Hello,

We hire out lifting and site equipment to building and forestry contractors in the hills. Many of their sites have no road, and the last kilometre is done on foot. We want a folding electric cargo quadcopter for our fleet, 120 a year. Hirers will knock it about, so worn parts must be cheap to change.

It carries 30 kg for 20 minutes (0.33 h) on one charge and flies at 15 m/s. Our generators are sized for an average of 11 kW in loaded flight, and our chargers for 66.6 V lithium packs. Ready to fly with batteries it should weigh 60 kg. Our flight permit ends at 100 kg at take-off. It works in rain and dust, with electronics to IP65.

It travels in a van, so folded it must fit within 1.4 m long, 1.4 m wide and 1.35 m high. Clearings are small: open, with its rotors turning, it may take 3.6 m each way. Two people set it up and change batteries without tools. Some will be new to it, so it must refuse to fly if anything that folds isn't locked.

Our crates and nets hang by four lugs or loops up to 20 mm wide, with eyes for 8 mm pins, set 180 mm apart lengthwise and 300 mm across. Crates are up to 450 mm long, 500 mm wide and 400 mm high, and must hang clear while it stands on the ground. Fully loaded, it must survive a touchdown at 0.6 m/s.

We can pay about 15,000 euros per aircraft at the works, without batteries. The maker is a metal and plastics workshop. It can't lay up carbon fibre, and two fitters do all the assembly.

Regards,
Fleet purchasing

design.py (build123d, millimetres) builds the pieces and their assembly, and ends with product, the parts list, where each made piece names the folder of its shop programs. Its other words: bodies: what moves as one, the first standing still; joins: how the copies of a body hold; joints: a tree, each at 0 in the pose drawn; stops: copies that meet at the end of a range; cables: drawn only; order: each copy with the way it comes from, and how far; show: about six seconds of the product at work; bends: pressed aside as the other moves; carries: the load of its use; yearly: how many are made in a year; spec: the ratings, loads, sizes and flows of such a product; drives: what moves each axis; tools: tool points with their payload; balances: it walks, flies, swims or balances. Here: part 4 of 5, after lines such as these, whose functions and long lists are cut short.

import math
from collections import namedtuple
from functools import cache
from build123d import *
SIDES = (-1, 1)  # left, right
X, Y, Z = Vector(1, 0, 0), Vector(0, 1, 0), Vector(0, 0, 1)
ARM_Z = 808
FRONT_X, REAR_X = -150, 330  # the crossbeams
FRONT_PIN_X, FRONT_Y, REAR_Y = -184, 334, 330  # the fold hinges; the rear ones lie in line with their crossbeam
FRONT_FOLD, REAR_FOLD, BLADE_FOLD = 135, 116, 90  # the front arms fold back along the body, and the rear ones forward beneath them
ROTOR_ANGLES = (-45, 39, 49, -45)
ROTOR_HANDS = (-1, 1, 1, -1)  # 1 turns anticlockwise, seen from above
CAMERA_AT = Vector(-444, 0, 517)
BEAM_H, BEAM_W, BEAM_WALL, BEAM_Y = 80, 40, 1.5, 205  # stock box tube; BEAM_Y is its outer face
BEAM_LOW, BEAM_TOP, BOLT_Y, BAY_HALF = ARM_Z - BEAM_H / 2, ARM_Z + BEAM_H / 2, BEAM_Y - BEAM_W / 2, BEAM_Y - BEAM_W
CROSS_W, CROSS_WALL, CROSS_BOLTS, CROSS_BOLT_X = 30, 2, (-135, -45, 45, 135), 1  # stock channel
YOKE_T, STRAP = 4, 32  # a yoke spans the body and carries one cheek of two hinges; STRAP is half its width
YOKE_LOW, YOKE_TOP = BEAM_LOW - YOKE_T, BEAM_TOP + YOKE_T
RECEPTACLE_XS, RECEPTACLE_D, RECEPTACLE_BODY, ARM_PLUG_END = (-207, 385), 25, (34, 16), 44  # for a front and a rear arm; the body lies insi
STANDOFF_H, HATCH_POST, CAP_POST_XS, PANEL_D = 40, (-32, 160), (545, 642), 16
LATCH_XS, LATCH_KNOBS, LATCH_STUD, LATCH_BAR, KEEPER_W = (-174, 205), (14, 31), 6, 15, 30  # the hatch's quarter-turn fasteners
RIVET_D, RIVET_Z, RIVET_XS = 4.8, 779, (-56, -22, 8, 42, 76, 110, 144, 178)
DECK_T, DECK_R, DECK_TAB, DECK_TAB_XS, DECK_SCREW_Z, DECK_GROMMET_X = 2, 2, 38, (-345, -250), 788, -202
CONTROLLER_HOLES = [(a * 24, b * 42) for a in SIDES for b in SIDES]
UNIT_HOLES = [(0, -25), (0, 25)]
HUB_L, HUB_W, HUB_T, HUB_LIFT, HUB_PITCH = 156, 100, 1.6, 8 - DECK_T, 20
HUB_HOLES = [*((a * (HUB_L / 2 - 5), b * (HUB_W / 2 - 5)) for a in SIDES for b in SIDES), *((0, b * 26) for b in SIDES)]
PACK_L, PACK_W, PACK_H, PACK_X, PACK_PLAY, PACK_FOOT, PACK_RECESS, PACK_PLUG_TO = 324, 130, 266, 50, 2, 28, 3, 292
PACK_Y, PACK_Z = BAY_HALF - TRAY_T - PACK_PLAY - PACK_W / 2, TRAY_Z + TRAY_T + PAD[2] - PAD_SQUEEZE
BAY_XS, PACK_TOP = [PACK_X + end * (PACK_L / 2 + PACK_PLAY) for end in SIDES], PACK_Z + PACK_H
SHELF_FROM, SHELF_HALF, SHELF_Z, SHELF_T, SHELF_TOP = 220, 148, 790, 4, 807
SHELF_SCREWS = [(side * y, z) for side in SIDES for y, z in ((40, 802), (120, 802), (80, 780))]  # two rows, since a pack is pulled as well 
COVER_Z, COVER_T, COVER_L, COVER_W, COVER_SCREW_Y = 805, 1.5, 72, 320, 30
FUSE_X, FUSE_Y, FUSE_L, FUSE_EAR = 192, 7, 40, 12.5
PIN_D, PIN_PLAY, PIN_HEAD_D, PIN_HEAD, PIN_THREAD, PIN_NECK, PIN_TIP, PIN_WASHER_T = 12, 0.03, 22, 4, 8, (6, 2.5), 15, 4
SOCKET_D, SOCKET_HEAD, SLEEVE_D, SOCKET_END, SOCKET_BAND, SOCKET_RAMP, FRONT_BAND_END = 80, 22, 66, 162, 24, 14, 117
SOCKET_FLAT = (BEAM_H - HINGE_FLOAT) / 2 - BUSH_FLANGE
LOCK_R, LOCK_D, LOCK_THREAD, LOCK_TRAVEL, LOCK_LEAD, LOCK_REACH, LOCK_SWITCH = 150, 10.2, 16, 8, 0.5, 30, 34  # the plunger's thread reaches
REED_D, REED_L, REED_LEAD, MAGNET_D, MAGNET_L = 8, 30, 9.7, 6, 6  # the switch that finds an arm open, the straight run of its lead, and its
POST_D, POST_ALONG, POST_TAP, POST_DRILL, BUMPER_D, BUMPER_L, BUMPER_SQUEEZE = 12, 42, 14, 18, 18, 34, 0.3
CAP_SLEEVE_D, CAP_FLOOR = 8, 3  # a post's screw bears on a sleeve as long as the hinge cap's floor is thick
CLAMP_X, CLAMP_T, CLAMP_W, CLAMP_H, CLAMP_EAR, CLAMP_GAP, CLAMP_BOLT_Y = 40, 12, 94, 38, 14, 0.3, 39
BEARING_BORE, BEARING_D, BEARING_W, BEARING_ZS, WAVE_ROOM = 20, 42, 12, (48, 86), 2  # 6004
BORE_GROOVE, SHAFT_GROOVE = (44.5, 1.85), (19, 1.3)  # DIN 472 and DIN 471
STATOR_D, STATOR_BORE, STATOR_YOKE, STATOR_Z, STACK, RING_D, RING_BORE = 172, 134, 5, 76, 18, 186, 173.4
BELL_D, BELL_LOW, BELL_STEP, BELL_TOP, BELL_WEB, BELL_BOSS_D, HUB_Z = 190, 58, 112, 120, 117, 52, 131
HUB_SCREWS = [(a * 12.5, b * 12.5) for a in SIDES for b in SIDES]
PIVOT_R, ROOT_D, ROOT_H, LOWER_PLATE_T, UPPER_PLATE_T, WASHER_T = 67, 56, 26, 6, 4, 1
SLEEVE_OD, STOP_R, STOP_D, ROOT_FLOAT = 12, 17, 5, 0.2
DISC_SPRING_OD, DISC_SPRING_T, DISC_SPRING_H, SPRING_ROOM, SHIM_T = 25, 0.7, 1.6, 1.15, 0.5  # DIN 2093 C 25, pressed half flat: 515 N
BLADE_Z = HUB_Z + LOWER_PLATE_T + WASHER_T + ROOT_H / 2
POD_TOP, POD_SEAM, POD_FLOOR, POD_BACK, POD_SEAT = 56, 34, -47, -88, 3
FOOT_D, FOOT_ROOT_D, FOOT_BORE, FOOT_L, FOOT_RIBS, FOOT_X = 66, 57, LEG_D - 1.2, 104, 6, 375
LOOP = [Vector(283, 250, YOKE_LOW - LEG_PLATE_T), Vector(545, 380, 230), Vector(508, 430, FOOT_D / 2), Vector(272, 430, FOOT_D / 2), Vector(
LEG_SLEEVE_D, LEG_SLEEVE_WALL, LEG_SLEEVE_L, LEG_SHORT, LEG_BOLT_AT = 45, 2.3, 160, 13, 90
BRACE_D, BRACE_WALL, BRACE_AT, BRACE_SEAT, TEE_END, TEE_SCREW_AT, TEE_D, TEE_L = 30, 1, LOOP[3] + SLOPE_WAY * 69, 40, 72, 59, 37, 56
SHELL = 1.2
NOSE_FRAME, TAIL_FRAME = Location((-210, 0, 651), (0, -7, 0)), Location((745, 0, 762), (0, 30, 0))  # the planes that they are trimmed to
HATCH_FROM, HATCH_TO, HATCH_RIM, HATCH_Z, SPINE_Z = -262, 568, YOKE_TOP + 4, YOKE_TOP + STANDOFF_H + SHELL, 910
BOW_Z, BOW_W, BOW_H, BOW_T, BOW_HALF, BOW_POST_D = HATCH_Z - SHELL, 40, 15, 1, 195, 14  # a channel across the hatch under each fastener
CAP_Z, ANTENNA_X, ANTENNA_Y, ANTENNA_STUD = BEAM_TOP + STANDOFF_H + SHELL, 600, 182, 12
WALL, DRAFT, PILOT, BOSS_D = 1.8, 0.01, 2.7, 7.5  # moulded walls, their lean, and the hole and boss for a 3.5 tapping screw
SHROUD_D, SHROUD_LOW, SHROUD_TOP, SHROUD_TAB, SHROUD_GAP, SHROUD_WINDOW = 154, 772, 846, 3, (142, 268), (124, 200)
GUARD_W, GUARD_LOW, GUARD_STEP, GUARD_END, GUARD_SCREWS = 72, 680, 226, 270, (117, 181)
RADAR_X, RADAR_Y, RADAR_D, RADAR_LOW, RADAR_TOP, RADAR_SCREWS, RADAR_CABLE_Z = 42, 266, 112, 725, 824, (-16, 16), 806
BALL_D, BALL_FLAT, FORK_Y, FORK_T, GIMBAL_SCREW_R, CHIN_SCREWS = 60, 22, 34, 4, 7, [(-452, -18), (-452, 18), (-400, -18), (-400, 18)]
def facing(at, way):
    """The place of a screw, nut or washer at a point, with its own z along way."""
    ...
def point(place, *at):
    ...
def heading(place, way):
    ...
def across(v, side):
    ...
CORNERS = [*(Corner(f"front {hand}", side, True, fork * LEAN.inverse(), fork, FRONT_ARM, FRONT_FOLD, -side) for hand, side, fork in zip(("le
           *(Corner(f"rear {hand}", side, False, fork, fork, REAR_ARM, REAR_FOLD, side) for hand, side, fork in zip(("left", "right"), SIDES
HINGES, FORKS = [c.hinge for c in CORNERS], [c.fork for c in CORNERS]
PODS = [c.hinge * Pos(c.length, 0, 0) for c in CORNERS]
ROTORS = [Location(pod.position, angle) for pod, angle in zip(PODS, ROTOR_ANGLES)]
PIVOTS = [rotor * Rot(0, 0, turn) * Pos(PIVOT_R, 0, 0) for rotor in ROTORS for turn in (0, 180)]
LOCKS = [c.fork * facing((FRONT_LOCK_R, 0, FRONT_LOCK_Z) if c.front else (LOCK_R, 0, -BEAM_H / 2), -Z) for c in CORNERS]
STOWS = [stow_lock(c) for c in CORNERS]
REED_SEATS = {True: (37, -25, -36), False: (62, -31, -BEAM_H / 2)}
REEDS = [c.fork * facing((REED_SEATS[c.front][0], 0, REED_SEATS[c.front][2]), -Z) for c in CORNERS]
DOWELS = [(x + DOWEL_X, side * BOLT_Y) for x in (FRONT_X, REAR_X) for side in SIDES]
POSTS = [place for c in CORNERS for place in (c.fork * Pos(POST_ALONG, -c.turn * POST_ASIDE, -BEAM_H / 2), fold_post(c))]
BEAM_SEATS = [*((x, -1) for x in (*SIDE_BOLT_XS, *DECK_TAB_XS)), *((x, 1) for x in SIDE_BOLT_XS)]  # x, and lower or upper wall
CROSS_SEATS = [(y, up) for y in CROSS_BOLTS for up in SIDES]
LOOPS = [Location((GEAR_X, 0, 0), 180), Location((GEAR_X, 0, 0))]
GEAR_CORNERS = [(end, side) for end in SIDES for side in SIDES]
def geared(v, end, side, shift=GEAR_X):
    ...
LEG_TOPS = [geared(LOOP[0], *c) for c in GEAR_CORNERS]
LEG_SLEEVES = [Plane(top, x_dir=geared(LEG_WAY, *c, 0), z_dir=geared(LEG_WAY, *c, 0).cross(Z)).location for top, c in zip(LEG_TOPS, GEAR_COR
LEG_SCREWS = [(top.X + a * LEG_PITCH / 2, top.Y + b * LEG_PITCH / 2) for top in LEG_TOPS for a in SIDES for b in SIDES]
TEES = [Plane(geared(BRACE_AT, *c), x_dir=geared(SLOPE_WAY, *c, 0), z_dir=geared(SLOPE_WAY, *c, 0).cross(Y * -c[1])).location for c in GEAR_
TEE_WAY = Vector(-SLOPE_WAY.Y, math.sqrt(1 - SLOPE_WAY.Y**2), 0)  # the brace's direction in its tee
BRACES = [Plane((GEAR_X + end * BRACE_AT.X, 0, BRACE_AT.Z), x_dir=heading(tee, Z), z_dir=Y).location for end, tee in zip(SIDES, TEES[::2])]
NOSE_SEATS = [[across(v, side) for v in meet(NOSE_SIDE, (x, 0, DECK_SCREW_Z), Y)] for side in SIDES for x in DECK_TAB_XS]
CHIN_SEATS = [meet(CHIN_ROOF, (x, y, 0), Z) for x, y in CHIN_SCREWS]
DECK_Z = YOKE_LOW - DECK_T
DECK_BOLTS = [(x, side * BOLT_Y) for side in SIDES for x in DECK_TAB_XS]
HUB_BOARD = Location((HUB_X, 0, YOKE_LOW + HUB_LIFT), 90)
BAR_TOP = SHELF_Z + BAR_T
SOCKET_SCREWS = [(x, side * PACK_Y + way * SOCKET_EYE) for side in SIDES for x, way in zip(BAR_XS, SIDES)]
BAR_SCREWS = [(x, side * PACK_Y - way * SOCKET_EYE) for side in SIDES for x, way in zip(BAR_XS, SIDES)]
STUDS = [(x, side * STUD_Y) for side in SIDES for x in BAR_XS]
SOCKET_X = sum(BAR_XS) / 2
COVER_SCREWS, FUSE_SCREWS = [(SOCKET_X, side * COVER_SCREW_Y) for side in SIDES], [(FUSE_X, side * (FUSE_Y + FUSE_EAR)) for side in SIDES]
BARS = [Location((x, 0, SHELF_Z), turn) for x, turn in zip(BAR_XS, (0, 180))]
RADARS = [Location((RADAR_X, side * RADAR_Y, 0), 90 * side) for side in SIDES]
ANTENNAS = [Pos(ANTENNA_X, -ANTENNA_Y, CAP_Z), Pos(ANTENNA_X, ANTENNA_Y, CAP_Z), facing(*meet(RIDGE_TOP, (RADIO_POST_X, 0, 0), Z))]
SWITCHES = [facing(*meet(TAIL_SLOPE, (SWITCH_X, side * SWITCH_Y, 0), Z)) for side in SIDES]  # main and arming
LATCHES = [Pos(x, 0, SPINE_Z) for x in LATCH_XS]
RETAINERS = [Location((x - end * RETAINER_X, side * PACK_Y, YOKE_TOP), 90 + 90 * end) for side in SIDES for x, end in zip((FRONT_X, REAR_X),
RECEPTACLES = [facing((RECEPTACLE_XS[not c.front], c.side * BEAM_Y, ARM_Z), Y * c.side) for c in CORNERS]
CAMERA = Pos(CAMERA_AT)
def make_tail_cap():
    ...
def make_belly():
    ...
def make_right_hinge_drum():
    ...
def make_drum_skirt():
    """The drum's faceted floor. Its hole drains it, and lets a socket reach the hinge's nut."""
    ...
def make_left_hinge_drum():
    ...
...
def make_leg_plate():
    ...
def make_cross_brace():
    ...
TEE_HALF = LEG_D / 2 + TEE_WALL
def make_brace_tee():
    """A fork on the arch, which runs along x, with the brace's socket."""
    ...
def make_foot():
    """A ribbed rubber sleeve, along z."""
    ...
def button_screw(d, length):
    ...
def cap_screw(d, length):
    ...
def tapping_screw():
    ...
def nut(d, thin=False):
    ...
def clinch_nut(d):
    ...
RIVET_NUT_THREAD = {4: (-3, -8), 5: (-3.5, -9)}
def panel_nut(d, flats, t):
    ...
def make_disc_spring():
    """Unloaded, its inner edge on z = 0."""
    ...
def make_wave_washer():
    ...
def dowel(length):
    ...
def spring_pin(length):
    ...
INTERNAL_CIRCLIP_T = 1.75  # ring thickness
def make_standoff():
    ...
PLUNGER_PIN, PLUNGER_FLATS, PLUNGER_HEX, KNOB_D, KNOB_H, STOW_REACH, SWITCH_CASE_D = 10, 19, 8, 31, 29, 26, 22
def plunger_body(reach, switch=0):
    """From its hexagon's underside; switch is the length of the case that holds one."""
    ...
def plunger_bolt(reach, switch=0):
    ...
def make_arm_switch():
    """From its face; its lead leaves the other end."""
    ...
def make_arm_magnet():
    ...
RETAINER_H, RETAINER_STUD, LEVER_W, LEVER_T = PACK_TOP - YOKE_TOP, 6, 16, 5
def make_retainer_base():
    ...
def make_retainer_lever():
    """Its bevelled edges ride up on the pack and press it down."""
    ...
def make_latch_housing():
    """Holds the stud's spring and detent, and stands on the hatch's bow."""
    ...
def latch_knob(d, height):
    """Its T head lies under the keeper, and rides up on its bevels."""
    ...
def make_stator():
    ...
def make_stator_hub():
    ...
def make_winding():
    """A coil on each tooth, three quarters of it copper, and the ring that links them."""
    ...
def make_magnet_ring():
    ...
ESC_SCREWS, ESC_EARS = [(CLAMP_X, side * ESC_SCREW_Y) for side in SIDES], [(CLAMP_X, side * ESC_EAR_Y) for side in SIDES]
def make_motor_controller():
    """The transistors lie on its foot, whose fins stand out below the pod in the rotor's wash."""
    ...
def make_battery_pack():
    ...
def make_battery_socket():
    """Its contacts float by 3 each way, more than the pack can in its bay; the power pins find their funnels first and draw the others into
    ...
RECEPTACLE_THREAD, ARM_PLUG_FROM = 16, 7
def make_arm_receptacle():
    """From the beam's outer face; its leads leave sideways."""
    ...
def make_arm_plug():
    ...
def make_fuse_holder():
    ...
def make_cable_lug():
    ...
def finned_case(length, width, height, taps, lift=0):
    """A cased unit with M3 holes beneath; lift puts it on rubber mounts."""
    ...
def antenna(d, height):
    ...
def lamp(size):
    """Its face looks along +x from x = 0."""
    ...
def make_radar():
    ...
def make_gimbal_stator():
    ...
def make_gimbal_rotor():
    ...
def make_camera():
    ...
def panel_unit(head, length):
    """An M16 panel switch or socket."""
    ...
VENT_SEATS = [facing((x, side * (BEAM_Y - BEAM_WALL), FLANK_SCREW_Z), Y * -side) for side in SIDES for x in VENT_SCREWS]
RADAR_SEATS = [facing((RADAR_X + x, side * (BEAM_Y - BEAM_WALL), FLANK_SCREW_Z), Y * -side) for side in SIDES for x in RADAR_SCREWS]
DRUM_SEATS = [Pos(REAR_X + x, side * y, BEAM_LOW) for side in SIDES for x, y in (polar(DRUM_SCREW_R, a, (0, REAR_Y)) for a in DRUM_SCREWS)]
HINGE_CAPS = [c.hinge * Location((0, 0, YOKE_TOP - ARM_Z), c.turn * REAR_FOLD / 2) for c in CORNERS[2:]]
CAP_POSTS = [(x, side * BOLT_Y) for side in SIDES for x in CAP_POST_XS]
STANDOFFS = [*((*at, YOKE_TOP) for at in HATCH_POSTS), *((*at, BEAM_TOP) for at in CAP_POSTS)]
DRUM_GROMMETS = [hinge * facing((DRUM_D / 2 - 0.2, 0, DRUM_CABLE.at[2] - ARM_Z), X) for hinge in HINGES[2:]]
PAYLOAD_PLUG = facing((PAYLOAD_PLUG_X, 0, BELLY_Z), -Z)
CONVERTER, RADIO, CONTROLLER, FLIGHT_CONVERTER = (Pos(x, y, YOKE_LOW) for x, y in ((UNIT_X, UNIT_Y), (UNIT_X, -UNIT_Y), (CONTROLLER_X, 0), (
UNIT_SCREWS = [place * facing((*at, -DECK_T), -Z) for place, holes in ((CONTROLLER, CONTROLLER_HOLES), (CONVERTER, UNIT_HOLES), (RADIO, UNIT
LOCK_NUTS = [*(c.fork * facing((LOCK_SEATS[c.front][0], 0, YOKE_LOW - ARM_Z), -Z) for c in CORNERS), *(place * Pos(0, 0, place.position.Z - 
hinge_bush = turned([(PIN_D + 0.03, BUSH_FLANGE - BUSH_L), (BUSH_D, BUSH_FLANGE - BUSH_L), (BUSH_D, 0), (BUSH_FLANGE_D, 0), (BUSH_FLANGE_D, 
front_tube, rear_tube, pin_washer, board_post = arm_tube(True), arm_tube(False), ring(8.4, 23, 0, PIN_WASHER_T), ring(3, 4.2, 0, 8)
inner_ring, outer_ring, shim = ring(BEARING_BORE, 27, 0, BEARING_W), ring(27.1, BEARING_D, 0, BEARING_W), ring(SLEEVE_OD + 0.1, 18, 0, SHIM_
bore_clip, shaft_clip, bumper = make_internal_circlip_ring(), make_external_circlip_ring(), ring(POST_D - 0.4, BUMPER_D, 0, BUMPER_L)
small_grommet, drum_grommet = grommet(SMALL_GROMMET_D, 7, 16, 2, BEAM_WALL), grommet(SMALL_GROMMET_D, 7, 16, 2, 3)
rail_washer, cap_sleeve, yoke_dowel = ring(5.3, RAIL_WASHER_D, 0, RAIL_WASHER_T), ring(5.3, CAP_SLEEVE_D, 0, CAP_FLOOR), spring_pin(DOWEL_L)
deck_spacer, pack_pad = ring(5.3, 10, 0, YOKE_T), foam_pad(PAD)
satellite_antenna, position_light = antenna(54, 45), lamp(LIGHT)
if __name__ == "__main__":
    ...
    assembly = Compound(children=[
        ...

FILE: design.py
        *[Location((x, 0, BOW_Z), 90) * make_hatch_bow() for x in LATCH_XS],  # Hatch bow
        *[place * make_latch_housing() for place in LATCHES],  # Latch housing
        LATCHES[0] * latch_knob(34, LATCH_KNOBS[0]),  # Front latch knob-1
        LATCHES[1] * latch_knob(50, LATCH_KNOBS[1]),  # Rear latch knob-1
        TAIL_FRAME * make_tail_cap(),  # Tail cap-1
        make_belly(),  # Belly-1
        *[facing(at, out) * button_screw(4, 8) for at, out in NOSE_SEATS],  # Nose screw
        *[facing(at - out * (SHELL + DECK_T), -out) * clinch_nut(4) for at, out in NOSE_SEATS],  # Deck nut
        *[Pos(*at) * make_standoff() for at in STANDOFFS],  # Standoff
        *[Pos(*at, CAP_Z) * button_screw(4, 8) for at in CAP_POSTS],  # Cover screw
        Pos(REAR_X, -REAR_Y) * make_left_hinge_drum(),  # Left hinge drum-1
        Pos(REAR_X, REAR_Y) * make_right_hinge_drum(),  # Right hinge drum-1
        *[Location((REAR_X, side * REAR_Y, 0), side * 15) * make_drum_skirt() for side in SIDES],  # Drum skirt
        *[seat * tapping_screw() for seat in DRUM_SEATS],  # Drum screw
        *[place * drum_grommet for place in DRUM_GROMMETS],  # Drum grommet
        HINGES[2] * make_left_hinge_shroud(),  # Left hinge shroud-1
        HINGES[3] * make_right_hinge_shroud(),  # Right hinge shroud-1
        *[place * make_hinge_cap() for place in HINGE_CAPS],  # Hinge cap
        *[hinge * make_lock_guard() for hinge in HINGES[2:]],  # Lock guard
        *[hinge * facing((x, 0, GUARD_TOP - WALL), -Z) * button_screw(4, 6) for hinge in HINGES[2:] for x in GUARD_SCREWS],  # Lock guard screw
        *[hinge * Pos(GUARD_END + 3, 0, LIGHT_Z) * position_light for hinge in HINGES[2:]],  # Position light
        make_left_vent_housing(),  # Left vent housing-1
        make_right_vent_housing(),  # Right vent housing-1
        *[seat * tapping_screw() for seat in (*VENT_SEATS, *RADAR_SEATS)],  # Flank screw
        *[place * make_radar_drum() for place in RADARS],  # Radar drum
        *[place * make_radar() for place in RADARS],  # Radar
        *[place * Pos(0, 0, RADAR_TOP) * make_radar_cap() for place in RADARS],  # Radar cap
        *[place * satellite_antenna for place in ANTENNAS[:2]],  # Satellite antenna
        ANTENNAS[2] * antenna(44, 20),  # Radio antenna-1
        *[place * facing((0, 0, -SHELL), -Z) * nut(12, True) for place in ANTENNAS],  # Antenna nut
        # supply and avionics
        *[Pos(0, side * PACK_Y) * make_battery_pack() for side in SIDES],  # Battery pack
        *[place * make_retainer_base() for place in RETAINERS],  # Retainer base
        *[place * make_retainer_lever() for place in RETAINERS],  # Retainer lever
        make_socket_shelf(),  # Socket shelf-1
        *[facing((REAR_X - CROSS_W / 2 + CROSS_WALL, y, z), X) * tapping_screw() for y, z in SHELF_SCREWS],  # Shelf screw
        *[place * make_bus_bar() for place in BARS],  # Bus bar
        *[Pos(*at, BAR_TOP) * tapping_screw() for at in BAR_SCREWS],  # Bar screw
        *[Pos(0, side * PACK_Y) * make_battery_socket() for side in SIDES],  # Battery socket
        *[Location((x, y, BAR_TOP), math.copysign(90, y)) * make_cable_lug() for x, y in STUDS],  # Cable lug
        *[Pos(*at, BAR_TOP + 3) * cap_screw(5, 14) for at in (*SOCKET_SCREWS, *STUDS)],  # Terminal screw
        *[facing((*at, SHELF_Z), -Z) * nut(5) for at in (*SOCKET_SCREWS, *STUDS)],  # Terminal nut
        Pos(SOCKET_X, 0, COVER_Z) * make_terminal_cover(),  # Terminal cover-1
        *[Pos(*at, COVER_Z + COVER_T) * tapping_screw() for at in COVER_SCREWS],  # Terminal cover screw
        *[Location((FUSE_X, side * FUSE_Y, SHELF_Z), 90 - 90 * side) * make_fuse_holder() for side in SIDES],  # Fuse holder
        *[Pos(*at, SHELF_Z + 3) * tapping_screw() for at in FUSE_SCREWS],  # Fuse screw
        *[place * make_arm_receptacle() for place in RECEPTACLES],  # Arm receptacle
        *[place * panel_nut(RECEPTACLE_D, 30, 5) for place in RECEPTACLES],  # Receptacle nut
        *[place * make_arm_plug() for place in RECEPTACLES],  # Arm plug
        make_avionics_deck(),  # Avionics deck-1
        *[Pos(*at, YOKE_LOW) * deck_spacer for at in DECK_BOLTS],  # Deck spacer
        *[facing((*at, DECK_Z), -Z) * button_screw(5, 16) for at in DECK_BOLTS],  # Deck screw
        CONTROLLER * finned_case(66, 104, 32, CONTROLLER_HOLES, 8),  # Flight controller-1
        CONVERTER * finned_case(60, 74, 28, UNIT_HOLES),  # Converter-1
        FLIGHT_CONVERTER * finned_case(40, 62, 20, UNIT_HOLES),  # Flight converter-1
        RADIO * finned_case(54, 78, 22, UNIT_HOLES),  # Radio-1
        *[seat * button_screw(3, 8) for seat in UNIT_SCREWS],  # Unit screw
        HUB_BOARD * make_hub_board(),  # Hub board-1
        *[HUB_BOARD * Pos(*at, -8) * board_post for at in HUB_HOLES],  # Board post
        *[HUB_BOARD * Pos(*at, HUB_T) * button_screw(3, 6) for at in HUB_HOLES],  # Board screw
        SWITCHES[0] * panel_unit(19, 26),  # Main switch-1
        SWITCHES[1] * panel_unit(19, 26),  # Arming switch-1
        PAYLOAD_PLUG * panel_unit(22, 20),  # Payload socket-1
        *[place * facing((0, 0, -SHELL), -Z) * panel_nut(PANEL_D, 19, 2.8) for place in (*SWITCHES, PAYLOAD_PLUG)],  # Panel nut
        # camera
        CAMERA * make_camera_bracket(),  # Camera bracket-1
        *[facing(at + out * SHELL, out) * tapping_screw() for at, out in CHIN_SEATS],  # Bracket screw
        CAMERA * Location((LAMP_X, 0, LAMP_Z), 180) * lamp(LAMP),  # Forward lamp-1
        CAMERA * make_gimbal_stator(),  # Gimbal stator-1
        CAMERA * make_gimbal_rotor(),  # Gimbal rotor-1
        CAMERA * make_camera_ball(),  # Camera ball-1
        CAMERA * make_camera(),  # Camera-1
        *[CAMERA * facing((x, FORK_Y + FORK_T, z), Y) * button_screw(2.5, 8) for x, z in GIMBAL_SCREWS],  # Gimbal screw
        *[CAMERA * facing((x, BALL_FLAT - 3, z), -Y) * button_screw(2.5, 6) for x, z in GIMBAL_SCREWS],  # Ball screw
        CAMERA * facing(CAMERA_PIVOT.at, Y) * dowel(20),  # Camera pivot-1
        # fold hinges and arms
        *[fork * facing((0, 0, YOKE_TOP - ARM_Z), -Z) * make_hinge_pin() for fork in FORKS],  # Hinge pin
        *[fork * facing((0, 0, YOKE_TOP - ARM_Z - PIN_GRIP), -Z) * pin_washer for fork in FORKS],  # Pin washer
        *[fork * facing((0, 0, YOKE_TOP - ARM_Z - PIN_GRIP - PIN_WASHER_T), -Z) * nut(PIN_THREAD) for fork in FORKS],  # Pin nut
        *[place * make_stop_post() for place in POSTS],  # Stop post
        *[place * Pos(0, 0, (BEAM_H - BUMPER_L) / 2) * bumper for place in POSTS],  # Post bumper
        *[place * facing((0, 0, -YOKE_T), -Z) * button_screw(5, 16) for place in POSTS],  # Lower post screw
        *[place * Pos(0, 0, BEAM_H + YOKE_T) * cap_sleeve for place in POSTS[4:]],  # Cap sleeve
        *[place * Pos(0, 0, BEAM_H + YOKE_T + CAP_FLOOR * (k > 3)) * button_screw(5, 16) for k, place in enumerate(POSTS)],  # Upper post screw
        *[place * Pos(0, 0, LOCK_REACH) * plunger_body(LOCK_REACH, LOCK_SWITCH) for place in LOCKS],  # Lock body
        *[place * Pos(0, 0, LOCK_REACH) * plunger_bolt(LOCK_REACH, LOCK_SWITCH) for place in LOCKS],  # Lock bolt
        *[place * Pos(0, 0, STOW_REACH) * plunger_body(STOW_REACH) for place in STOWS],  # Stow body
        *[place * Pos(0, 0, STOW_REACH) * plunger_bolt(STOW_REACH) for place in STOWS],  # Stow bolt
        *[place * nut(LOCK_THREAD, True) for place in LOCK_NUTS],  # Lock nut
        *[place * make_arm_switch() for place in REEDS],  # Arm switch
        *[c.fork * facing((REED_SEATS[c.front][0], 0, YOKE_LOW - ARM_Z), -Z) * nut(REED_D, True) for c in CORNERS],  # Switch nut
        *[hinge * make_front_arm_socket() for hinge in HINGES[:2]],  # Front arm socket
        *[hinge * make_arm_socket() for hinge in HINGES[2:]],  # Arm socket
        *[fork * facing((0, 0, up * SOCKET_FLAT), Z * up) * hinge_bush for fork in FORKS for up in SIDES],  # Hinge bush
        *[c.fork * facing((REED_SEATS[c.front][0], 0, REED_SEATS[c.front][1]), -Z) * make_arm_magnet() for c in CORNERS],  # Arm magnet
        *[hinge * make_lead_guide() for hinge in HINGES],  # Lead guide
        *[c.hinge * Plane.YZ.offset(BUNG_XS[c.front]).location * make_lead_bung() for c in CORNERS],  # Lead bung
        *[hinge * front_tube for hinge in HINGES[:2]],  # Front tube
        *[hinge * rear_tube for hinge in HINGES[2:]],  # Rear tube
        *[hinge * facing((SOCKET_END, 0, 0), X) * make_wear_sleeve() for hinge in HINGES[:2]],  # Wear sleeve
        *[c.hinge * facing((cross_hole(c.front).at[0], -c.side * (SLEEVE_D / 2 + SHROUD_TAB * (not c.front)), 0), Y * -c.side) * cap_screw(5, 80) for c in CORNERS],  # Cross bolt
        *[c.hinge * facing((cross_hole(c.front).at[0], c.side * (SLEEVE_D / 2 + SHROUD_TAB * (not c.front)), 0), Y * c.side) * nut(5) for c in CORNERS],  # Cross nut
        # pods and motors
        *[pod * make_pod_collar() for pod in PODS],  # Pod collar
        *[pod * facing(across(COLLAR_SCREW, -1), -Y) * button_screw(4, 16) for pod in PODS],  # Collar screw
        *[pod * facing(COLLAR_SCREW, Y) * nut(4) for pod in PODS],  # Collar nut
        *[pod * Plane.YZ.location * make_tube_plug() for pod in PODS],  # Tube plug
        *[pod * Plane((end * CLAMP_X, 0, 0), x_dir=Y, z_dir=X).location * make_tube_clamp() for pod in PODS for end in SIDES],  # Tube clamp
        *[pod * Plane((end * CLAMP_X, 0, 0), x_dir=-Y, z_dir=X).location * make_lower_clamp() for pod in PODS for end in SIDES],  # Lower clamp
        *[pod * facing((*at, -CLAMP_EAR), -Z) * cap_screw(6, 60) for pod in PODS for at in BASE_TAPS],  # Clamp bolt
        *[pod * make_pod_guard() for pod in PODS],  # Pod guard
        *[pod * make_pod_bezel() for pod in PODS],  # Pod bezel
        *[pod * facing((-CLAMP_X, 0, -CLAMP_H - POD_SEAT), -Z) * button_screw(4, 14) for pod in PODS],  # Locating screw
        *[pod * facing((*at, POD_FLOOR), -Z) * button_screw(4, 8) for pod in PODS for at in ESC_EARS],  # Guard screw
        *[pod * make_motor_base() for pod in PODS],  # Motor base
        *[pod * make_motor_controller() for pod in PODS],  # Motor controller
        *[pod * facing((*at, POD_FLOOR), -Z) * button_screw(4, 16) for pod in PODS for at in ESC_SCREWS],  # Controller screw
        *[pod * make_stator() for pod in PODS],  # Stator
        *[pod * make_stator_hub() for pod in PODS],  # Stator hub
        *[pod * make_winding() for pod in PODS],  # Winding
        *[pod * Pos(0, 0, z) * outer_ring for pod in PODS for z in BEARING_ZS],  # Bearing outer ring
        *[pod * Pos(0, 0, z) * inner_ring for pod in PODS for z in BEARING_ZS],  # Bearing inner ring
        *[pod * Pos(0, 0, CLIP_TOP - BORE_GROOVE[1] + INTERNAL_CIRCLIP_T) * make_wave_washer() for pod in PODS],  # Wave washer
        *[pod * Pos(0, 0, CLIP_TOP - BORE_GROOVE[1]) * bore_clip for pod in PODS],  # Bore circlip
        # rotors
        *[rotor * make_motor_shaft() for rotor in ROTORS],  # Motor shaft
        *[rotor * Pos(0, 0, JOURNAL_WAIST[0]) * make_bearing_spacer() for rotor in ROTORS],  # Bearing spacer
        *[rotor * Pos(0, 0, BEARING_ZS[0] - 1.25) * shaft_clip for rotor in ROTORS],  # Shaft circlip
        *[rotor * make_motor_bell() for rotor in ROTORS],  # Motor bell
        *[rotor * make_magnet_ring() for rotor in ROTORS],  # Magnet ring
        *[rotor * Pos(0, 0, HUB_Z) * make_lower_hub_plate() for rotor in ROTORS],  # Lower hub plate
        *[rotor * Pos(*at, HUB_Z + LOWER_PLATE_T) * button_screw(5, 30) for rotor in ROTORS for at in HUB_SCREWS],  # Hub screw
        *[pivot * Pos(-STOP_R, 0, HUB_Z) * spring_pin(12) for pivot in PIVOTS],  # Blade stop
        *[pivot * Pos(0, 0, HUB_Z + LOWER_PLATE_T) * make_blade_sleeve() for pivot in PIVOTS],  # Blade sleeve
        *[pivot * Pos(0, 0, z) * make_blade_washer() for z in (HUB_Z + LOWER_PLATE_T, UPPER_PLATE_Z - WASHER_T) for pivot in PIVOTS],  # Blade washer
        *[pivot * Pos(0, 0, BLADE_Z + SPRING_FLOOR) * shim for pivot in PIVOTS],  # Blade shim
        *[pivot * Pos(0, 0, BLADE_Z + SPRING_FLOOR + SHIM_T) * make_disc_spring() for pivot in PIVOTS],  # Disc spring
        *[pivot * Pos(0, 0, BLADE_Z) * make_clockwise_blade() for k, pivot in enumerate(PIVOTS) if ROTOR_HANDS[k // 2] < 0],  # Clockwise blade
        *[pivot * Pos(0, 0, BLADE_Z) * make_anticlockwise_blade() for k, pivot in enumerate(PIVOTS) if ROTOR_HANDS[k // 2] > 0],  # Anticlockwise blade
        *[rotor * Pos(0, 0, UPPER_PLATE_Z) * make_upper_hub_plate() for rotor in ROTORS],  # Upper hub plate
        *[pivot * Pos(0, 0, UPPER_PLATE_Z + UPPER_PLATE_T) * button_screw(8, 50) for pivot in PIVOTS],  # Blade bolt
        *[pivot * facing((0, 0, HUB_Z), -Z) * nut(8) for pivot in PIVOTS],  # Blade nut

        # landing gear
        *[place * make_landing_loop() for place in LOOPS],  # Landing loop
        *[facing(geared(Vector(FOOT_X, LOOP[3].Y, LOOP[3].Z), *c), X) * make_foot() for c in GEAR_CORNERS],  # Foot
        *[place * make_leg_sleeve() for place in LEG_SLEEVES],  # Leg sleeve
        *[Pos(top) * make_leg_plate() for top in LEG_TOPS],  # Leg plate
        *[Pos(*at, BEAM_LOW) * button_screw(5, 12) for at in LEG_SCREWS],  # Leg screw
        *[place * Pos(LEG_BOLT_AT, 0, LEG_SLEEVE_D / 2) * button_screw(6, 55) for place in LEG_SLEEVES],  # Leg bolt
        *[place * facing((LEG_BOLT_AT, 0, -LEG_SLEEVE_D / 2), -Z) * nut(6) for place in LEG_SLEEVES],  # Leg nut
        *[place * make_cross_brace() for place in BRACES],  # Cross brace
        *[place * make_brace_tee() for place in TEES],  # Brace tee
        *[place * Pos(0, 0, TEE_HALF) * cap_screw(5, 55) for place in TEES],  # Tee bolt
        *[place * facing((0, 0, -TEE_HALF), -Z) * nut(5) for place in TEES],  # Tee nut
        *[place * facing(TEE_WAY * TEE_SCREW_AT + Z * TEE_D / 2, Z) * button_screw(4, 45) for place in TEES],  # Brace screw
        *[place * facing(TEE_WAY * TEE_SCREW_AT - Z * TEE_D / 2, -Z) * nut(4) for place in TEES],  # Brace nut
    ])


# ---- The product
def made(material, finish, *names):
    return {name: {"folder": name.lower().replace(" ", "_"), "material": material, "finish": finish} for name in names}


def standard(size, *names, finish="blackened steel"):
    return {name: {"bought": size, "finish": finish} for name in names}


def unit(name, material, finish, grams, *threads):
    return {"bought": name, "material": material, "finish": finish, "grams": grams, **({"threads": list(threads)} if threads else {})}


def thread(male, d, pitch, start, end):
    return {"male": male, "d": d, "pitch": pitch, "from": list(start), "to": list(end)}


def each(name, count, start=0):
    return [f"{name}-{start + k + 1}" for k in range(count)]


def share(name, k, count=1):
    """The copies of a piece that belong to the k-th of several like groups."""
    return each(name, count, k * count)


def one(name, k=0):
    return f"{name}-{k + 1}"


def put(copies, way=Z, travel=40, **more):
    return {"put": [copies] if isinstance(copies, str) else copies, "from": list(way), "travel": travel, **more}


def slid(copies, *path):
    return {"put": [copies] if isinstance(copies, str) else copies, "path": [list(move) for move in path]}


def group(name, steps, way=Z, travel=150):
    return [{"group": name, "steps": steps}, put("@" + name, way, travel)]


def first(copies):
    return {"put": [copies] if isinstance(copies, str) else copies}


def blade(k):
    """The copy on the k-th pivot."""
    hand = ROTOR_HANDS[k // 2]
    return one("Clockwise blade" if hand < 0 else "Anticlockwise blade", sum(ROTOR_HANDS[j // 2] == hand for j in range(k)))


def tube(k):
    return one("Front tube" if k < 2 else "Rear tube", k % 2)


def socket(k):
    return one("Front arm socket" if k < 2 else "Arm socket", k % 2)


HANDS = ("Left", "Right")
DARK, GREY, BLACK, BRONZE = "#3a3633 plastic", "#cfcac2 plastic", "#2b2928 anodised aluminium", "#46403b anodised aluminium"
MOTOR_SET = "frameless outrunner motor set 172 x 18, 40 rpm/V, 76 V, 18 N m at 76 A, 35 N m peak at 150 A"
LOCK_PLUNGER, STOW_PLUNGER = "index plunger M16x1.5, pin 10 with a rounded tip, no rest position, with a sealed switch 24 V 0.1 A that closes in its last 1.5 mm", "index plunger M16x1.5, pin 10, travel 8, no rest position"
RETAINER, LATCH = "quarter-turn retainer with detent, M5 stud, lever 34, 500 N", "quarter-turn fastener with knob, sprung captive stud 6 and detent, for a 16.5 hole"
ARM_CONNECTOR = "M25, 2 poles 100 V 80 A (160 A peak) and 6 signal poles, keyed, IP67"
GIMBAL = "gimbal motor 26 x 12 with encoder and driver, 12 V 1 A, 0.06 N m, IP65"
# Every screw in tapped metal has a locking patch, and the thin nuts and the retainers have thread locker
# The hub board is potted, clear of its screws, and its plugs are sealed
PIECES = {
    **made("ASA", GREY, "Nose shell", "Battery hatch", "Tail cap"), **made("ASA", DARK, "Belly"),
    **made("ASA", DARK, "Left hinge drum", "Right hinge drum", "Drum skirt", "Hinge cap", "Lock guard", "Left vent housing", "Right vent housing", "Radar drum", "Radar cap"),
    **made("ASA", "#4a443e plastic", "Pod guard", "Pod bezel"), **made("PA6-GF30", DARK, "Pod collar", "Brace tee"),
    **made("PA12", DARK, "Left hinge shroud", "Right hinge shroud", "Camera bracket", "Camera ball", "Socket shelf", "Lead guide"),
    **made("aluminium 6061-T6", BLACK, "Left side beam", "Right side beam", "Crossbeam", "Front arm socket", "Arm socket", "Tube clamp", "Lower clamp", "Motor base", "Landing loop", "Cross brace", "Leg sleeve", "Leg plate"),
    **made("aluminium 6061-T6", BRONZE, "Motor bell"), **made("aluminium 6061-T6", "aluminium", "Bearing spacer"), **made("aluminium 6061-T6", BLACK, "Tube plug"),
    **made("aluminium 7075-T6", BLACK, "Front lower yoke", "Front upper yoke", "Rear lower yoke", "Rear upper yoke", "Lower hub plate", "Upper hub plate", "Stop post"), **made("aluminium 5052-H32", BLACK, "Payload rail"),
    **made("aluminium 5052-H32", "aluminium", "Battery tray", "Bulkhead", "Rear bulkhead", "Pack guide", "Avionics deck", "Hatch bow"),
    **made("copper", "tin", "Bus bar"), **made("PC", "clear", "Terminal cover"), **made("FR4", "green", "Hub board"),
    **made("stainless steel 420", "stainless steel", "Hinge pin"), **made("stainless steel 303", "stainless steel", "Motor shaft", "Blade sleeve"),
    **made("acetal (POM)", "black plastic", "Blade washer"), **made("rubber EPDM", "#2e2a27 rubber", "Foot", "Wear sleeve", "Lead bung"),
    **made("PA6-GF30", "#55524f plastic", "Clockwise blade", "Anticlockwise blade"),
    **standard("CLINCH M5", "Crossbeam nut"), **standard("CLINCH M4", "Deck nut"), **standard("STANDOFF M3x8", "Board post"),
    **standard("ISO7380 M2.5x6", "Ball screw"), **standard("ISO7380 M2.5x8", "Gimbal screw"), **standard("ISO7380 M3x6", "Board screw"), **standard("ISO7380 M3x8", "Unit screw"),
    **standard("ISO7380 M4x8", "Nose screw", "Cover screw", finish="stainless steel"), **standard("ISO7380 M4x6", "Lock guard screw"), **standard("ISO7380 M4x8", "Guard screw"), **standard("ISO7380 M4x14", "Locating screw"),
    **standard("ISO7380 M4x16", "Controller screw", "Collar screw"), **standard("ISO7380 M4x45", "Brace screw"), **standard("ISO7380 M5x14", "Lower yoke screw", "Upper yoke screw", "Rail screw", "Bulkhead screw"),
    **standard("ISO7380 M5x12", "Leg screw"), **standard("ISO7380 M5x16", "Deck screw", "Lower post screw", "Upper post screw"), **standard("ISO7380 M5x30", "Hub screw"),
    **standard("ISO4762 M5x80", "Cross bolt"), **standard("ISO7380 M6x55", "Leg bolt"), **standard("ISO4762 M5x55", "Tee bolt"), **standard("ISO7380 M8x50", "Blade bolt"), **standard("ISO4762 M5x14", "Terminal screw"), **standard("ISO4762 M6x60", "Clamp bolt"),
    **standard("TAPPING 3.5x13", "Drum screw", "Flank screw", "Shelf screw", "Bar screw", "Terminal cover screw", "Fuse screw", "Bracket screw"),
    **standard("ISO10511 M4", "Collar nut", "Brace nut"), **standard("ISO7040 M5", "Rail nut", "Terminal nut", "Cross nut", "Tee nut"), **standard("ISO7040 M6", "Leg nut"), **standard("ISO7040 M8", "Blade nut", "Pin nut"),
    **standard("ISO4035 M12x1", "Antenna nut"), **standard("ISO4035 M16x1.5", "Lock nut"), **standard("ISO4035 M8x1", "Switch nut"), **standard("MAGNET 6x6", "Arm magnet", finish="nickel"),
    **standard("BEARING 6004", "Bearing outer ring", "Bearing inner ring", finish="steel"),  # sealed on both sides
    "Blade stop": unit("slotted spring pin ISO 8752 5 x 12, heavy duty", "spring steel", "blackened spring steel", 1.1),
    "Yoke dowel": unit("slotted spring pin ISO 8752 5 x 8, heavy duty", "spring steel", "blackened spring steel", 0.7),
    "Rail washer": unit("large washer DIN 9021 M5, 5.3 x 15 x 1.2", "zinc steel", "zinc steel", 1.5),
    "Cap sleeve": unit("aluminium round spacer M5 x 3, plain, outside 8", "aluminium", "aluminium", 0.23),
    "Arm switch": unit("reed proximity switch M8x1, 24 V 0.1 A, IP67, closes within 7 mm of its magnet and opens beyond 9", "PBT", "black plastic", 4, thread(True, REED_D, 1, (0, 0, 0), (0, 0, REED_L))),
    "Camera pivot": unit("grooved pin ISO 8745 5 x 20, grooves on half its length", "stainless steel", "stainless steel", 3),
    "Pin washer": unit("hardened thick washer DIN 6340, 8.4 x 23 x 4", "hardened steel", "blackened steel", 11.3),
    "Deck spacer": unit("aluminium round spacer M5 x 4, plain, outside 10", "aluminium", "aluminium", 0.6),
    "Bore circlip": unit("bore circlip DIN 472 42 x 1.75, groove 44.5 x 1.85", "spring steel", "blackened spring steel", 5.4),
    "Shaft circlip": unit("shaft circlip DIN 471 20 x 1.2, groove 19 x 1.3", "spring steel", "blackened spring steel", 1.3),
    "Hinge bush": unit("flanged composite bush 12 x 14 x 12, flange 20", "mild steel strip with sintered bronze and PTFE lining", "tin-plated steel", 4.88),
    "Grommet": unit("rubber grommet for a 30 mm hole, 30 x 24, 2 mm panel", "rubber", "black rubber", 4.22) | {"flexible": True},
    "Lead grommet": unit("rubber grommet for a 25 mm hole, 25 x 18, 1.5 mm panel", "rubber", "black rubber", 2.6) | {"flexible": True},
    "Small grommet": unit("rubber grommet for a 12 mm hole, 12 x 7, 1.5 mm panel", "rubber", "black rubber", 0.95) | {"flexible": True},
    "Drum grommet": unit("rubber grommet for a 12 mm hole, 12 x 7, 3 mm panel", "rubber", "black rubber", 1.1) | {"flexible": True},
    "Post bumper": unit("rubber hose 12 x 18, 34 long", "rubber EPDM", "black rubber", 6),
    "Pack pad": unit("self-adhesive EPDM foam strip 20 x 3, 110 long", "foam", "black rubber", 1.1), "Hatch gasket": unit("self-adhesive EPDM foam strip 12 x 3", "foam", "black rubber", 3),
    **{name: unit(f"blind rivet nut M{d}, small countersunk head, sheet 0.5-3, steel", "zinc steel", "zinc steel", grams, thread(False, d, pitch, *((0, 0, z) for z in RIVET_NUT_THREAD[d]))) | {"set": True}
       for name, d, pitch, grams in (("Beam nut", 5, 0.8, 1.64), ("Standoff nut", 4, 0.7, 1.1))},
    "Tray rivet": unit("blind rivet 4.8 x 8, dome, aluminium, grip 2.5 to 4", "aluminium", "aluminium", 1.08) | {"set": True},
    "Panel nut": unit("thin panel nut M16x1.5, hexagon 19, 2.8 thick, brass", "brass", "nickel", 3.09, thread(False, PANEL_D, 1.5, (0, 0, 0), (0, 0, 2.8))),
    "Wave washer": unit("wave spring washer for bearing 6004, 41.6 x 35 x 0.5, 75 N", "spring steel", "bright steel", 1.56) | {"flexible": True},
    "Disc spring": unit("disc spring DIN 2093 C, 25 x 12.2 x 0.7, 600 N, stainless", "stainless spring steel 301", "stainless steel", 2.05) | {"flexible": True},
    "Blade shim": unit("shim ring 12 x 18 x 0.5, stainless, DIN 988", "stainless steel", "stainless steel", 0.56),
    "Standoff": unit("hexagon standoff M4 x 40, male and female", "aluminium", "aluminium", 4.5, thread(True, 4, 0.7, (0, 0, 0), (0, 0, -8)), thread(False, 4, 0.7, (0, 0, STANDOFF_H), (0, 0, STANDOFF_H - 10))),
    "Fuse holder": unit("blade fuse holder with a 5 A 80 V fuse, IP67", "PA6-GF30 V0", "black plastic", 14),
    "Release pin": unit("ball lock pin 8 x 25", "stainless steel", "stainless steel", 24),
    "Lock body": unit(LOCK_PLUNGER, "zinc steel", "blackened steel", 58, thread(True, LOCK_THREAD, 1.5, (0, 0, -1), (0, 0, -LOCK_REACH))), "Lock bolt": unit(LOCK_PLUNGER, "steel pin, blackened, with a pa6 knob", "black", 52),
    "Stow body": unit(STOW_PLUNGER, "zinc steel", "blackened steel", 38, thread(True, LOCK_THREAD, 1.5, (0, 0, -1), (0, 0, -STOW_REACH))), "Stow bolt": unit(STOW_PLUNGER, "steel pin, blackened, with a pa6 knob", "black", 38),
    "Retainer base": unit(RETAINER, "aluminium", "aluminium", 6, thread(True, 5, 0.8, (0, 0, 0), (0, 0, -RETAINER_STUD))), "Retainer lever": unit(RETAINER, "aluminium", "#c0281e anodised aluminium", 10),
    "Latch housing": unit(LATCH, "ASA", GREY, 7), "Front latch knob": unit(LATCH, "stainless steel stud with a hollow ASA knob", GREY, 24), "Rear latch knob": unit(LATCH, "stainless steel stud with a hollow ASA knob", GREY, 34),
    "Arm receptacle": unit(f"panel receptacle {ARM_CONNECTOR}", "PA6-GF30 V0", "black plastic", 32, thread(True, RECEPTACLE_D, 1.5, (0, 0, 0), (0, 0, RECEPTACLE_THREAD))),
    "Arm plug": unit(f"cable plug {ARM_CONNECTOR}", "PA6-GF30 V0", "black plastic", 34, thread(False, RECEPTACLE_D, 1.5, (0, 0, ARM_PLUG_FROM), (0, 0, RECEPTACLE_THREAD))),
    "Receptacle nut": unit("panel nut M25x1.5, hexagon 30, 5 thick, nylon", "PA6", "black plastic", 2, thread(False, RECEPTACLE_D, 1.5, (0, 0, 0), (0, 0, 5))),
    "Front tube": unit("carbon fibre tube 60 x 56, 749 long", "carbon fibre", "#262424 plastic", 424), "Rear tube": unit("carbon fibre tube 60 x 56, 683 long", "carbon fibre", "#262424 plastic", 386),
    "Stator": unit(MOTOR_SET, "electrical steel", "steel", 690), "Stator hub": unit(MOTOR_SET, "aluminium", "aluminium", 70),
    "Winding": unit(MOTOR_SET, "copper", "copper", 340), "Magnet ring": unit(MOTOR_SET, "steel with NdFeB magnets", "steel", 475),
    "Motor controller": unit("motor controller (ESC), field-oriented, 18S 80 A, 160 A peak, CAN in and out, enable input, potted on a finned heat sink", "aluminium", BLACK, 330,
                             *(thread(False, 4, 0.7, (*at, POD_FLOOR + WALL), (*at, -CLAMP_H)) for at in ESC_EARS)),
    "Battery pack": unit("lithium battery pack 18S 66.6 V 36 Ah, 350 A peak, in an IP65 case with 2 power and 4 signal pins, protection, thermistor, CAN, fuse, precharge and a remote main switch", "PC-ABS V0", "#34363a plastic", 9450),
    "Battery socket": unit("battery socket with contacts that float by 3 mm, 2 poles 100 V 300 A and 4 signal poles", "PA6-GF30 V0", "#d8a018 plastic", 90), "Cable lug": unit("twin cable lug 2 x 10 mm2, M5", "copper", "tin", 12),
    "Flight controller": unit("flight controller 5 V 3 W with two supply inputs, two hold outputs, three CAN ports, three inertial units, barometer, compass and two satellite receivers, IP65, on rubber mounts", "aluminium", "aluminium", 260,
                              *(thread(False, 3, 0.5, (*at, 0), (*at, 8)) for at in CONTROLLER_HOLES)),
    "Converter": unit("DC-DC converter 40-90 V to 12 V 6 A, fused, potted", "aluminium", "aluminium", 190, *(thread(False, 3, 0.5, (*at, 0), (*at, 8)) for at in UNIT_HOLES)),
    "Flight converter": unit("DC-DC converter 40-90 V to 12 V 3 A, fused, potted", "aluminium", "aluminium", 70, *(thread(False, 3, 0.5, (*at, 0), (*at, 8)) for at in UNIT_HOLES)),
    "Radio": unit("control and video radio 12 V 8 W, IP65", "aluminium", BLACK, 110, *(thread(False, 3, 0.5, (*at, 0), (*at, 8)) for at in UNIT_HOLES)),
    "Satellite antenna": unit("helical GNSS antenna, M12 base, IP65", "ASA", GREY, 35, thread(True, 12, 1, (0, 0, 0), (0, 0, -12))),
    "Radio antenna": unit("2.4 GHz antenna, M12 base, IP65", "ASA", GREY, 22, thread(True, 12, 1, (0, 0, 0), (0, 0, -12))),
    "Radar": unit("obstacle radar module 77 GHz, 12 V 2 W, CAN, IP67", "PBT", "black plastic", 85),
    "Position light": unit("LED position light 12 V 1 W, IP67", "PC", "#1c1a1a plastic", 22), "Forward lamp": unit("LED forward lamp 12 V 3 W, IP67", "aluminium", "#8d8880 paint", 35),
    "Camera": unit("FPV camera 12 V 1 W, IP67", "aluminium", "black", 25),
    "Gimbal stator": unit(GIMBAL, "aluminium", "aluminium", 14, *(thread(False, 2.5, 0.45, (x, FORK_Y, z), (x, FORK_Y - 4.5, z)) for x, z in GIMBAL_SCREWS)),
    "Gimbal rotor": unit(GIMBAL, "aluminium", "aluminium", 12, *(thread(False, 2.5, 0.45, (x, BALL_FLAT, z), (x, BALL_FLAT + 4.5, z)) for x, z in GIMBAL_SCREWS)),
    **dict.fromkeys(("Main switch", "Arming switch"), unit("latching push switch M16, 2 poles, 24 V 2 A, IP67", "stainless steel", "stainless steel", 15, thread(True, PANEL_D, 1.5, (0, 0, 0), (0, 0, -14)))),
    "Payload socket": unit("circular panel socket M16, 4 poles, 5 A, IP67", "zinc", "black", 16, thread(True, PANEL_D, 1.5, (0, 0, 0), (0, 0, -14))),
}
PIECES["Hinge pin"]["threads"] = [thread(True, PIN_THREAD, 1.25, (0, 0, PIN_GRIP + PIN_NECK[1]), (0, 0, PIN_GRIP + PIN_TIP))]

ENDS, LATCH_KNOB_COPIES = ("front", "rear"), ("Front latch knob-1", "Rear latch knob-1")
BODIES = {"frame": ["Front lower yoke-1"], "camera": ["Camera ball-1", "Camera-1", "Gimbal rotor-1", *each("Ball screw", 2)], "hatch": ["Battery hatch-1", "Hatch gasket-1", *each("Hatch bow", 2), *each("Latch housing", 2)]}
JOINS = [*([copy, f"{hand} side beam-1", "crimp"] for k, hand in enumerate(HANDS) for copy in (*share("Beam nut", k, len(BEAM_SEATS)), *share("Standoff nut", k, 2))),
         *([copy, f"{hand} side beam-1", "snap"] for k, hand in enumerate(HANDS) for copy in (*share("Lead grommet", k, len(LEAD_HOLES)), *share("Small grommet", k, len(SMALL_HOLES)))),
         *([copy, f"{hand} side beam-1", "stake"] for k, hand in enumerate(HANDS) for copy in share("Tray rivet", k, len(RIVET_XS))),
         *([one("Grommet", k), panel, "snap"] for k, panel in enumerate((*each("Crossbeam", 2), "Avionics deck-1"))),
         *([copy, one("Crossbeam", k), "press"] for k in range(2) for copy in share("Crossbeam nut", k, len(CROSS_SEATS))),
         *([copy, "Avionics deck-1", "press"] for copy in (*each("Deck nut", 4), *each("Board post", len(HUB_HOLES)))),
         *([wall, copy, "weld"] for wall in ("Bulkhead-1", "Rear bulkhead-1") for copy in ("Battery tray-1", *each("Pack guide", 2))),  # TIG, in stitches
         *([copy, "Battery tray-1", "glue"] for copy in each("Pack pad", 4)),
         *([copy, "Battery hatch-1", "glue"] for copy in ("Hatch gasket-1", *each("Latch housing", 2))),
         *([copy, "Battery hatch-1", "glue"] for copy in each("Hatch bow", 2)),  # toughened acrylic, on primed faces
         *([copy, plate, "press"] for k, copy in enumerate(each("Yoke dowel", 2 * len(DOWELS))) for plate in (f"{ENDS[k // 2 % 2].title()} {'upper' if k // 4 else 'lower'} yoke-1", f"{HANDS[k % 2]} side beam-1")),
         *([one("Release pin", k), one("Payload rail", k // 2), "snap"] for k in range(4)),  # two balls lock each pin until its button is pressed
         *([one("Post bumper", k), one("Stop post", k), "press"] for k in range(len(POSTS))),
         *([one(a, k), one(b, k), "glue"] for k in range(2) for a, b in (("Position light", "Lock guard"), ("Radar", "Radar drum"), ("Radar cap", "Radar drum"))),
         *(join for k, hand in enumerate(HANDS) for join in ([one("Drum skirt", k), f"{hand} hinge drum-1", "glue"], [one("Drum grommet", k), f"{hand} hinge drum-1", "snap"], [one("Wear sleeve", k), tube(k), "press"])),
         ["Forward lamp-1", "Camera bracket-1", "glue"], ["Camera-1", "Camera ball-1", "glue"], ["Camera pivot-1", "Camera bracket-1", "press"]]
UNLATCHED = {f"{end} latch turn": 90 for end in ENDS}
JOINTS = [{"name": "camera tilt", "type": "hinge", "on": "frame", "moves": "camera", "at": list(CAMERA_AT), "axis": [0, -1, 0], "range": [0, 90]},
          {"name": "hatch lift", "type": "slide", "on": "frame", "moves": "hatch", "at": [PACK_X, 0, HATCH_Z], "axis": [0, 0, 1], "range": [0, 400], "comes_out": True, "holds_by": "hand", "after": UNLATCHED}]
DRIVES = [{"joint": "camera tilt", "by": ["Gimbal stator-1", "Gimbal rotor-1"], "rated": 0.03, "peak": 0.06, "speed": 60}]
STOPS = [{"joint": "hatch lift", "at": 0, "between": ["Battery hatch-1", "Standoff-1"]}]

for k, (end, hand) in enumerate(zip(ENDS, ("left", "right"))):
    BODIES |= {f"{end} latch": [LATCH_KNOB_COPIES[k]], f"{hand} pack": [one("Battery pack", k)]}
    JOINTS += [{"name": f"{end} latch turn", "type": "hinge", "on": "hatch", "moves": f"{end} latch", "at": list(LATCHES[k].position), "axis": [0, 0, 1], "range": [0, 90], "holds_by": [LATCH_KNOB_COPIES[k], one("Latch housing", k)]},
               {"name": f"{hand} pack lift", "type": "slide", "on": "frame", "moves": f"{hand} pack", "at": [PACK_X, SIDES[k] * PACK_Y, PACK_TOP], "axis": [0, 0, 1], "range": [0, PACK_H + 10], "comes_out": True, "holds_by": "hand",
                "after": {**UNLATCHED, "hatch lift": 400, **{f"{hand} {place} retainer turn": 90 for place in ENDS}}}]
    STOPS.append({"joint": f"{hand} pack lift", "at": 0, "between": [one("Battery pack", k), one("Pack pad", 2 * k)]})
    for j, place in enumerate(ENDS, 2 * k):
        BODIES[f"{hand} {place} retainer"] = [one("Retainer lever", j)]
        JOINTS.append({"name": f"{hand} {place} retainer turn", "type": "hinge", "on": "frame", "moves": f"{hand} {place} retainer", "at": list(RETAINERS[j].position), "axis": [0, 0, 1], "range": [0, 90],
                       "holds_by": [one("Retainer lever", j), one("Retainer base", j)]})

# Stowed, each hub lies across its arm with both blades along it: toward the hinge on a front arm, and away from it on a rear one, until that has passed under the front arm.
BLADES_STOWED = {name: angle for c, stands in zip(CORNERS, ROTOR_ANGLES) for name, angle in (
    (f"{c.name} rotor", round((c.hinge.orientation.Z + (90 if c.front else -90) - stands) % 360, 1)), (f"{c.name} blade 1 pivot", BLADE_FOLD), (f"{c.name} blade 2 pivot", -BLADE_FOLD))}
PULLED = {f"{c.name} {bolt}": LOCK_TRAVEL for c in CORNERS for bolt in ("lock", "stow")}
FRONT_FOLDED, REAR_FOLDED = ({f"{c.name} fold": c.fold for c in pair} for pair in (CORNERS[:2], CORNERS[2:]))

for k, c in enumerate(CORNERS):
    arm, rotor = f"{c.name} arm", f"{c.name} hub"
    BODIES[arm] = [socket(k), tube(k), one("Wear sleeve", k) if c.front else f"{HANDS[k % 2]} hinge shroud-1",
                   *(copy for name, count in (("Hinge bush", 2), ("Arm magnet", 1), ("Lead guide", 1), ("Lead bung", 1), ("Cross bolt", 1), ("Cross nut", 1), ("Pod collar", 1), ("Collar screw", 1), ("Collar nut", 1), ("Tube plug", 1), ("Tube clamp", 2), ("Lower clamp", 2), ("Clamp bolt", 4),
                                              ("Pod guard", 1), ("Pod bezel", 1), ("Locating screw", 1), ("Guard screw", 2), ("Motor base", 1), ("Motor controller", 1), ("Controller screw", 2), ("Stator", 1), ("Stator hub", 1),
                                              ("Winding", 1), ("Bearing outer ring", 2), ("Wave washer", 1), ("Bore circlip", 1)) for copy in share(name, k, count))]
    BODIES[rotor] = [*share("Blade washer", k + 4, 2),
                     *(copy for name, count in (("Motor shaft", 1), ("Bearing spacer", 1), ("Shaft circlip", 1), ("Motor bell", 1), ("Magnet ring", 1), ("Bearing inner ring", 2), ("Lower hub plate", 1), ("Hub screw", 4), ("Blade stop", 2),
                                                ("Blade sleeve", 2), ("Blade washer", 2), ("Upper hub plate", 1), ("Blade bolt", 2), ("Blade nut", 2)) for copy in share(name, k, count))]
    for kind, place in (("Lock", LOCKS[k]), ("Stow", STOWS[k])):
        name = f"{c.name} {kind.lower()}"
        BODIES[f"{name} bolt"] = [one(f"{kind} bolt", k)]
        JOINTS.append({"name": name, "type": "slide", "on": "frame", "moves": f"{name} bolt", "at": list(place.position), "axis": list(heading(place, Z)), "range": [0, LOCK_TRAVEL],
                       "holds_by": [one(f"{kind} bolt", k), one(f"{kind} body", k)]})
    JOINTS += [{"name": f"{c.name} fold", "type": "hinge", "on": "frame", "moves": arm, "at": list(c.fork.position), "axis": list(heading(c.fork, Z) * c.turn), "range": [0, c.fold],
                "after": PULLED | BLADES_STOWED | ({} if c.front else FRONT_FOLDED), "holds_by": [one("Lock bolt", k), socket(k)]},
               {"name": f"{c.name} rotor", "type": "hinge", "on": arm, "moves": rotor, "at": list(point(PODS[k], 0, 0, STATOR_Z)), "axis": [0, 0, 1]}]
    DRIVES.append({"joint": f"{c.name} rotor", "by": [one("Stator", k), one("Magnet ring", k)], "rated": 18, "peak": 35, "speed": 14400})
    STOPS += [{"joint": f"{c.name} fold", "at": at, "between": [socket(k), bumper]} for at, bumper in zip((0, c.fold), share("Post bumper", k, 2))]
    for j in (2 * k, 2 * k + 1):
        name = f"{c.name} blade {j % 2 + 1}"
        BODIES[name] = [blade(j), one("Blade shim", j), one("Disc spring", j)]
        JOINTS.append({"name": f"{name} pivot", "type": "hinge", "on": rotor, "moves": name, "at": list(point(PIVOTS[j], 0, 0, BLADE_Z)), "axis": [0, 0, 1], "range": [-BLADE_FOLD, BLADE_FOLD],
                       "holds_by": [one("Disc spring", j), one("Blade washer", j + 8)]})
        STOPS += [{"joint": f"{name} pivot", "at": side * BLADE_FOLD, "between": [blade(j), one("Blade stop", j)]} for side in SIDES]
        JOINS += [[one("Blade stop", j), one("Lower hub plate", k), "press"], [one("Hinge bush", j), socket(k), "press"], [one("Bearing inner ring", j), one("Motor shaft", k), "press"]]
    JOINS += [[tube(k), socket(k), "glue"], [one("Tube plug", k), tube(k), "glue"], [one("Pod collar", k), tube(k), "clamp"], *([copy, tube(k), "clamp"] for copy in (*share("Tube clamp", k, 2), *share("Lower clamp", k, 2))),
              [one("Arm magnet", k), socket(k), "glue"], [one("Lead guide", k), socket(k), "glue"], [one("Lead bung", k), tube(k), "press"],
              [one("Stator hub", k), one("Motor base", k), "glue"], [one("Magnet ring", k), one("Motor bell", k), "glue"],  # retaining compound
              [one("Bearing outer ring", 2 * k + 1), one("Motor base", k), "glue"],  # the lower one slides on its wave washer
              [one("Bore circlip", k), one("Motor base", k), "snap"], [one("Shaft circlip", k), one("Motor shaft", k), "snap"],
              [one("Leg sleeve", k), one("Leg plate", k), "weld"],  # TIG fillet
              [one("Pod bezel", k), one("Pod guard", k), "glue"], [one("Foot", k), one("Landing loop", k % 2), "press"]]  # feet, wear sleeves and bumpers are stretched on


def beam_steps(k):
    nuts = lambda up: [copy for copy, seat in zip(share("Beam nut", k, len(BEAM_SEATS)), BEAM_SEATS) if seat[1] == up]
    return group(f"{HANDS[k]} beam", [first(f"{HANDS[k]} side beam-1"), put(nuts(-1), -Z, 15), put([*nuts(1), *share("Standoff nut", k, 2)], Z, 15),
                                      put(share("Lead grommet", k, len(LEAD_HOLES)), Y * -SIDES[k], 15), put(share("Small grommet", k, len(SMALL_HOLES)), Y * SIDES[k], 15)])


def crossbeam_steps(k):
    nuts = share("Crossbeam nut", k, len(CROSS_SEATS))
    return group(f"crossbeam {k + 1}", [first(one("Crossbeam", k)), slid(nuts[::2], Z * 4, X * 30), slid(nuts[1::2], Z * -4, X * 30), put(one("Grommet", k), -X, 15)])


def gear_steps():
    steps = []
    for k in range(2):
        ends = [(j, heading(TEES[j], Z)) for j in (2 * k, 2 * k + 1)]
        tees = [step for j, up in ends for step in (put(one("Brace tee", j), Y * SIDES[j % 2], 50), put(one("Brace screw", j), up, 60), put(one("Brace nut", j), -up, 20))]
        steps += group(f"brace {k + 1}", [first(one("Cross brace", k)), *tees])
    for k in range(2):
        legs = [step for j in (k, k + 2) for step in (
            *group(f"leg socket {j + 1}", [first(one("Leg plate", j)), put(one("Leg sleeve", j), -Z)], -heading(LEG_SLEEVES[j], X), 170),
            put(one("Leg bolt", j), heading(LEG_SLEEVES[j], Z), 70), put(one("Leg nut", j), -heading(LEG_SLEEVES[j], Z), 20))]
        steps += group(f"loop {k + 1}", [first(one("Landing loop", k)), *({"put": [one("Foot", j)], "along": one("Landing loop", k)} for j in (k, k + 2)), *legs], Y * SIDES[k], 60)
    return steps + [step for j, tee in enumerate(TEES) for step in (put(one("Tee bolt", j), heading(tee, Z), 70), put(one("Tee nut", j), -heading(tee, Z), 20))]


def arm_steps(k):
    """Each bearing is pressed by its inner ring, against the shaft's flange; the bell comes last."""
    c, out = CORNERS[k], heading(HINGES[k], X)
    left, bearing = heading(HINGES[k], Y), lambda j: put([one("Bearing outer ring", 2 * k + j), one("Bearing inner ring", 2 * k + j)], -Z, 70)
    motor = [first(one("Motor base", k)), bearing(1), put(one("Motor shaft", k), Z, 70), put(one("Bearing spacer", k), -Z, 60), bearing(0), put(one("Shaft circlip", k), -Z, 20), put(one("Wave washer", k), -Z, 20),
             put(one("Bore circlip", k), -Z, 20), put([one("Stator", k), one("Stator hub", k), one("Winding", k)], Z, 80), *group(f"{c.name} bell", [first(one("Motor bell", k)), put(one("Magnet ring", k), -Z, 50)], Z, 90),
             *group(f"{c.name} hub plate", [first(one("Lower hub plate", k)), put(share("Blade stop", k, 2), Z, 20)], Z, 20), put(share("Hub screw", k, 4))]
    return [first(socket(k)), put(one("Lead guide", k), -out, 50), *(put(one("Hinge bush", 2 * k + j), heading(c.fork, Z) * up, 20) for j, up in enumerate(SIDES)),
            put(one("Arm magnet", k), -heading(c.fork, Z), 20), put(tube(k), out, 110),
            {"put": [one("Wear sleeve", k)], "along": tube(k)} if c.front else put(f"{HANDS[k % 2]} hinge shroud-1", Z, 100),
            put(one("Cross bolt", k), left * -c.side, 100), put(one("Cross nut", k), left * c.side, 25), put(one("Lead bung", k), out, round(c.length)),
            put(one("Pod collar", k), out, 220), put(one("Collar screw", k), -left, 50), put(one("Collar nut", k), left, 20), put(one("Tube plug", k), out, 120),
            put(share("Lower clamp", k, 2), -Z), put(share("Tube clamp", k, 2), Z), *group(f"{c.name} motor", motor, Z, 100), put(share("Clamp bolt", k, 4), -Z, 100),
            put(one("Motor controller", k), -Z, 70), put(share("Controller screw", k, 2), -Z, 35),
            *group(f"{c.name} pod", [first(one("Pod guard", k)), put(one("Pod bezel", k))], -Z, 130), put([one("Locating screw", k), *share("Guard screw", k, 2)], -Z, 30)]


def switch_steps(k):
    down = heading(REEDS[k], Z)
    return [put(one("Arm switch", k), down, 30), put(one("Switch nut", k), down, 35)]


def hinge_steps(k):
    """The arm slides into its finished fork, a little folded, and its pin goes in at once."""
    c, axis = CORNERS[k], heading(FORKS[k], Z)
    way = heading(c.fork * Rot(0, 0, c.turn * 15), X)
    return [{"group": f"{c.name} wing", "steps": arm_steps(k)}, put(f"@{c.name} wing", way, 240, turn={"at": list(c.fork.position), "axis": list(axis * c.turn), "angle": 15}),
            put(one("Hinge pin", k), axis, 115), put(one("Pin washer", k), -axis, 20), put(one("Pin nut", k), -axis, 20 if c.front else 180), *(switch_steps(k) if c.front else ()),
            *(step for kind, j, place in (("Lock", k, LOCKS[k]), ("Stow", k + 4, STOWS[k])) for step in (
                put(one("Lock nut", j), heading(place, Z), 20), put([one(f"{kind} body", k), one(f"{kind} bolt", k)], heading(place, Z), 50))),
            slid(one("Arm plug", k), Y * c.side * 12, X * (130 if c.front else 90))]
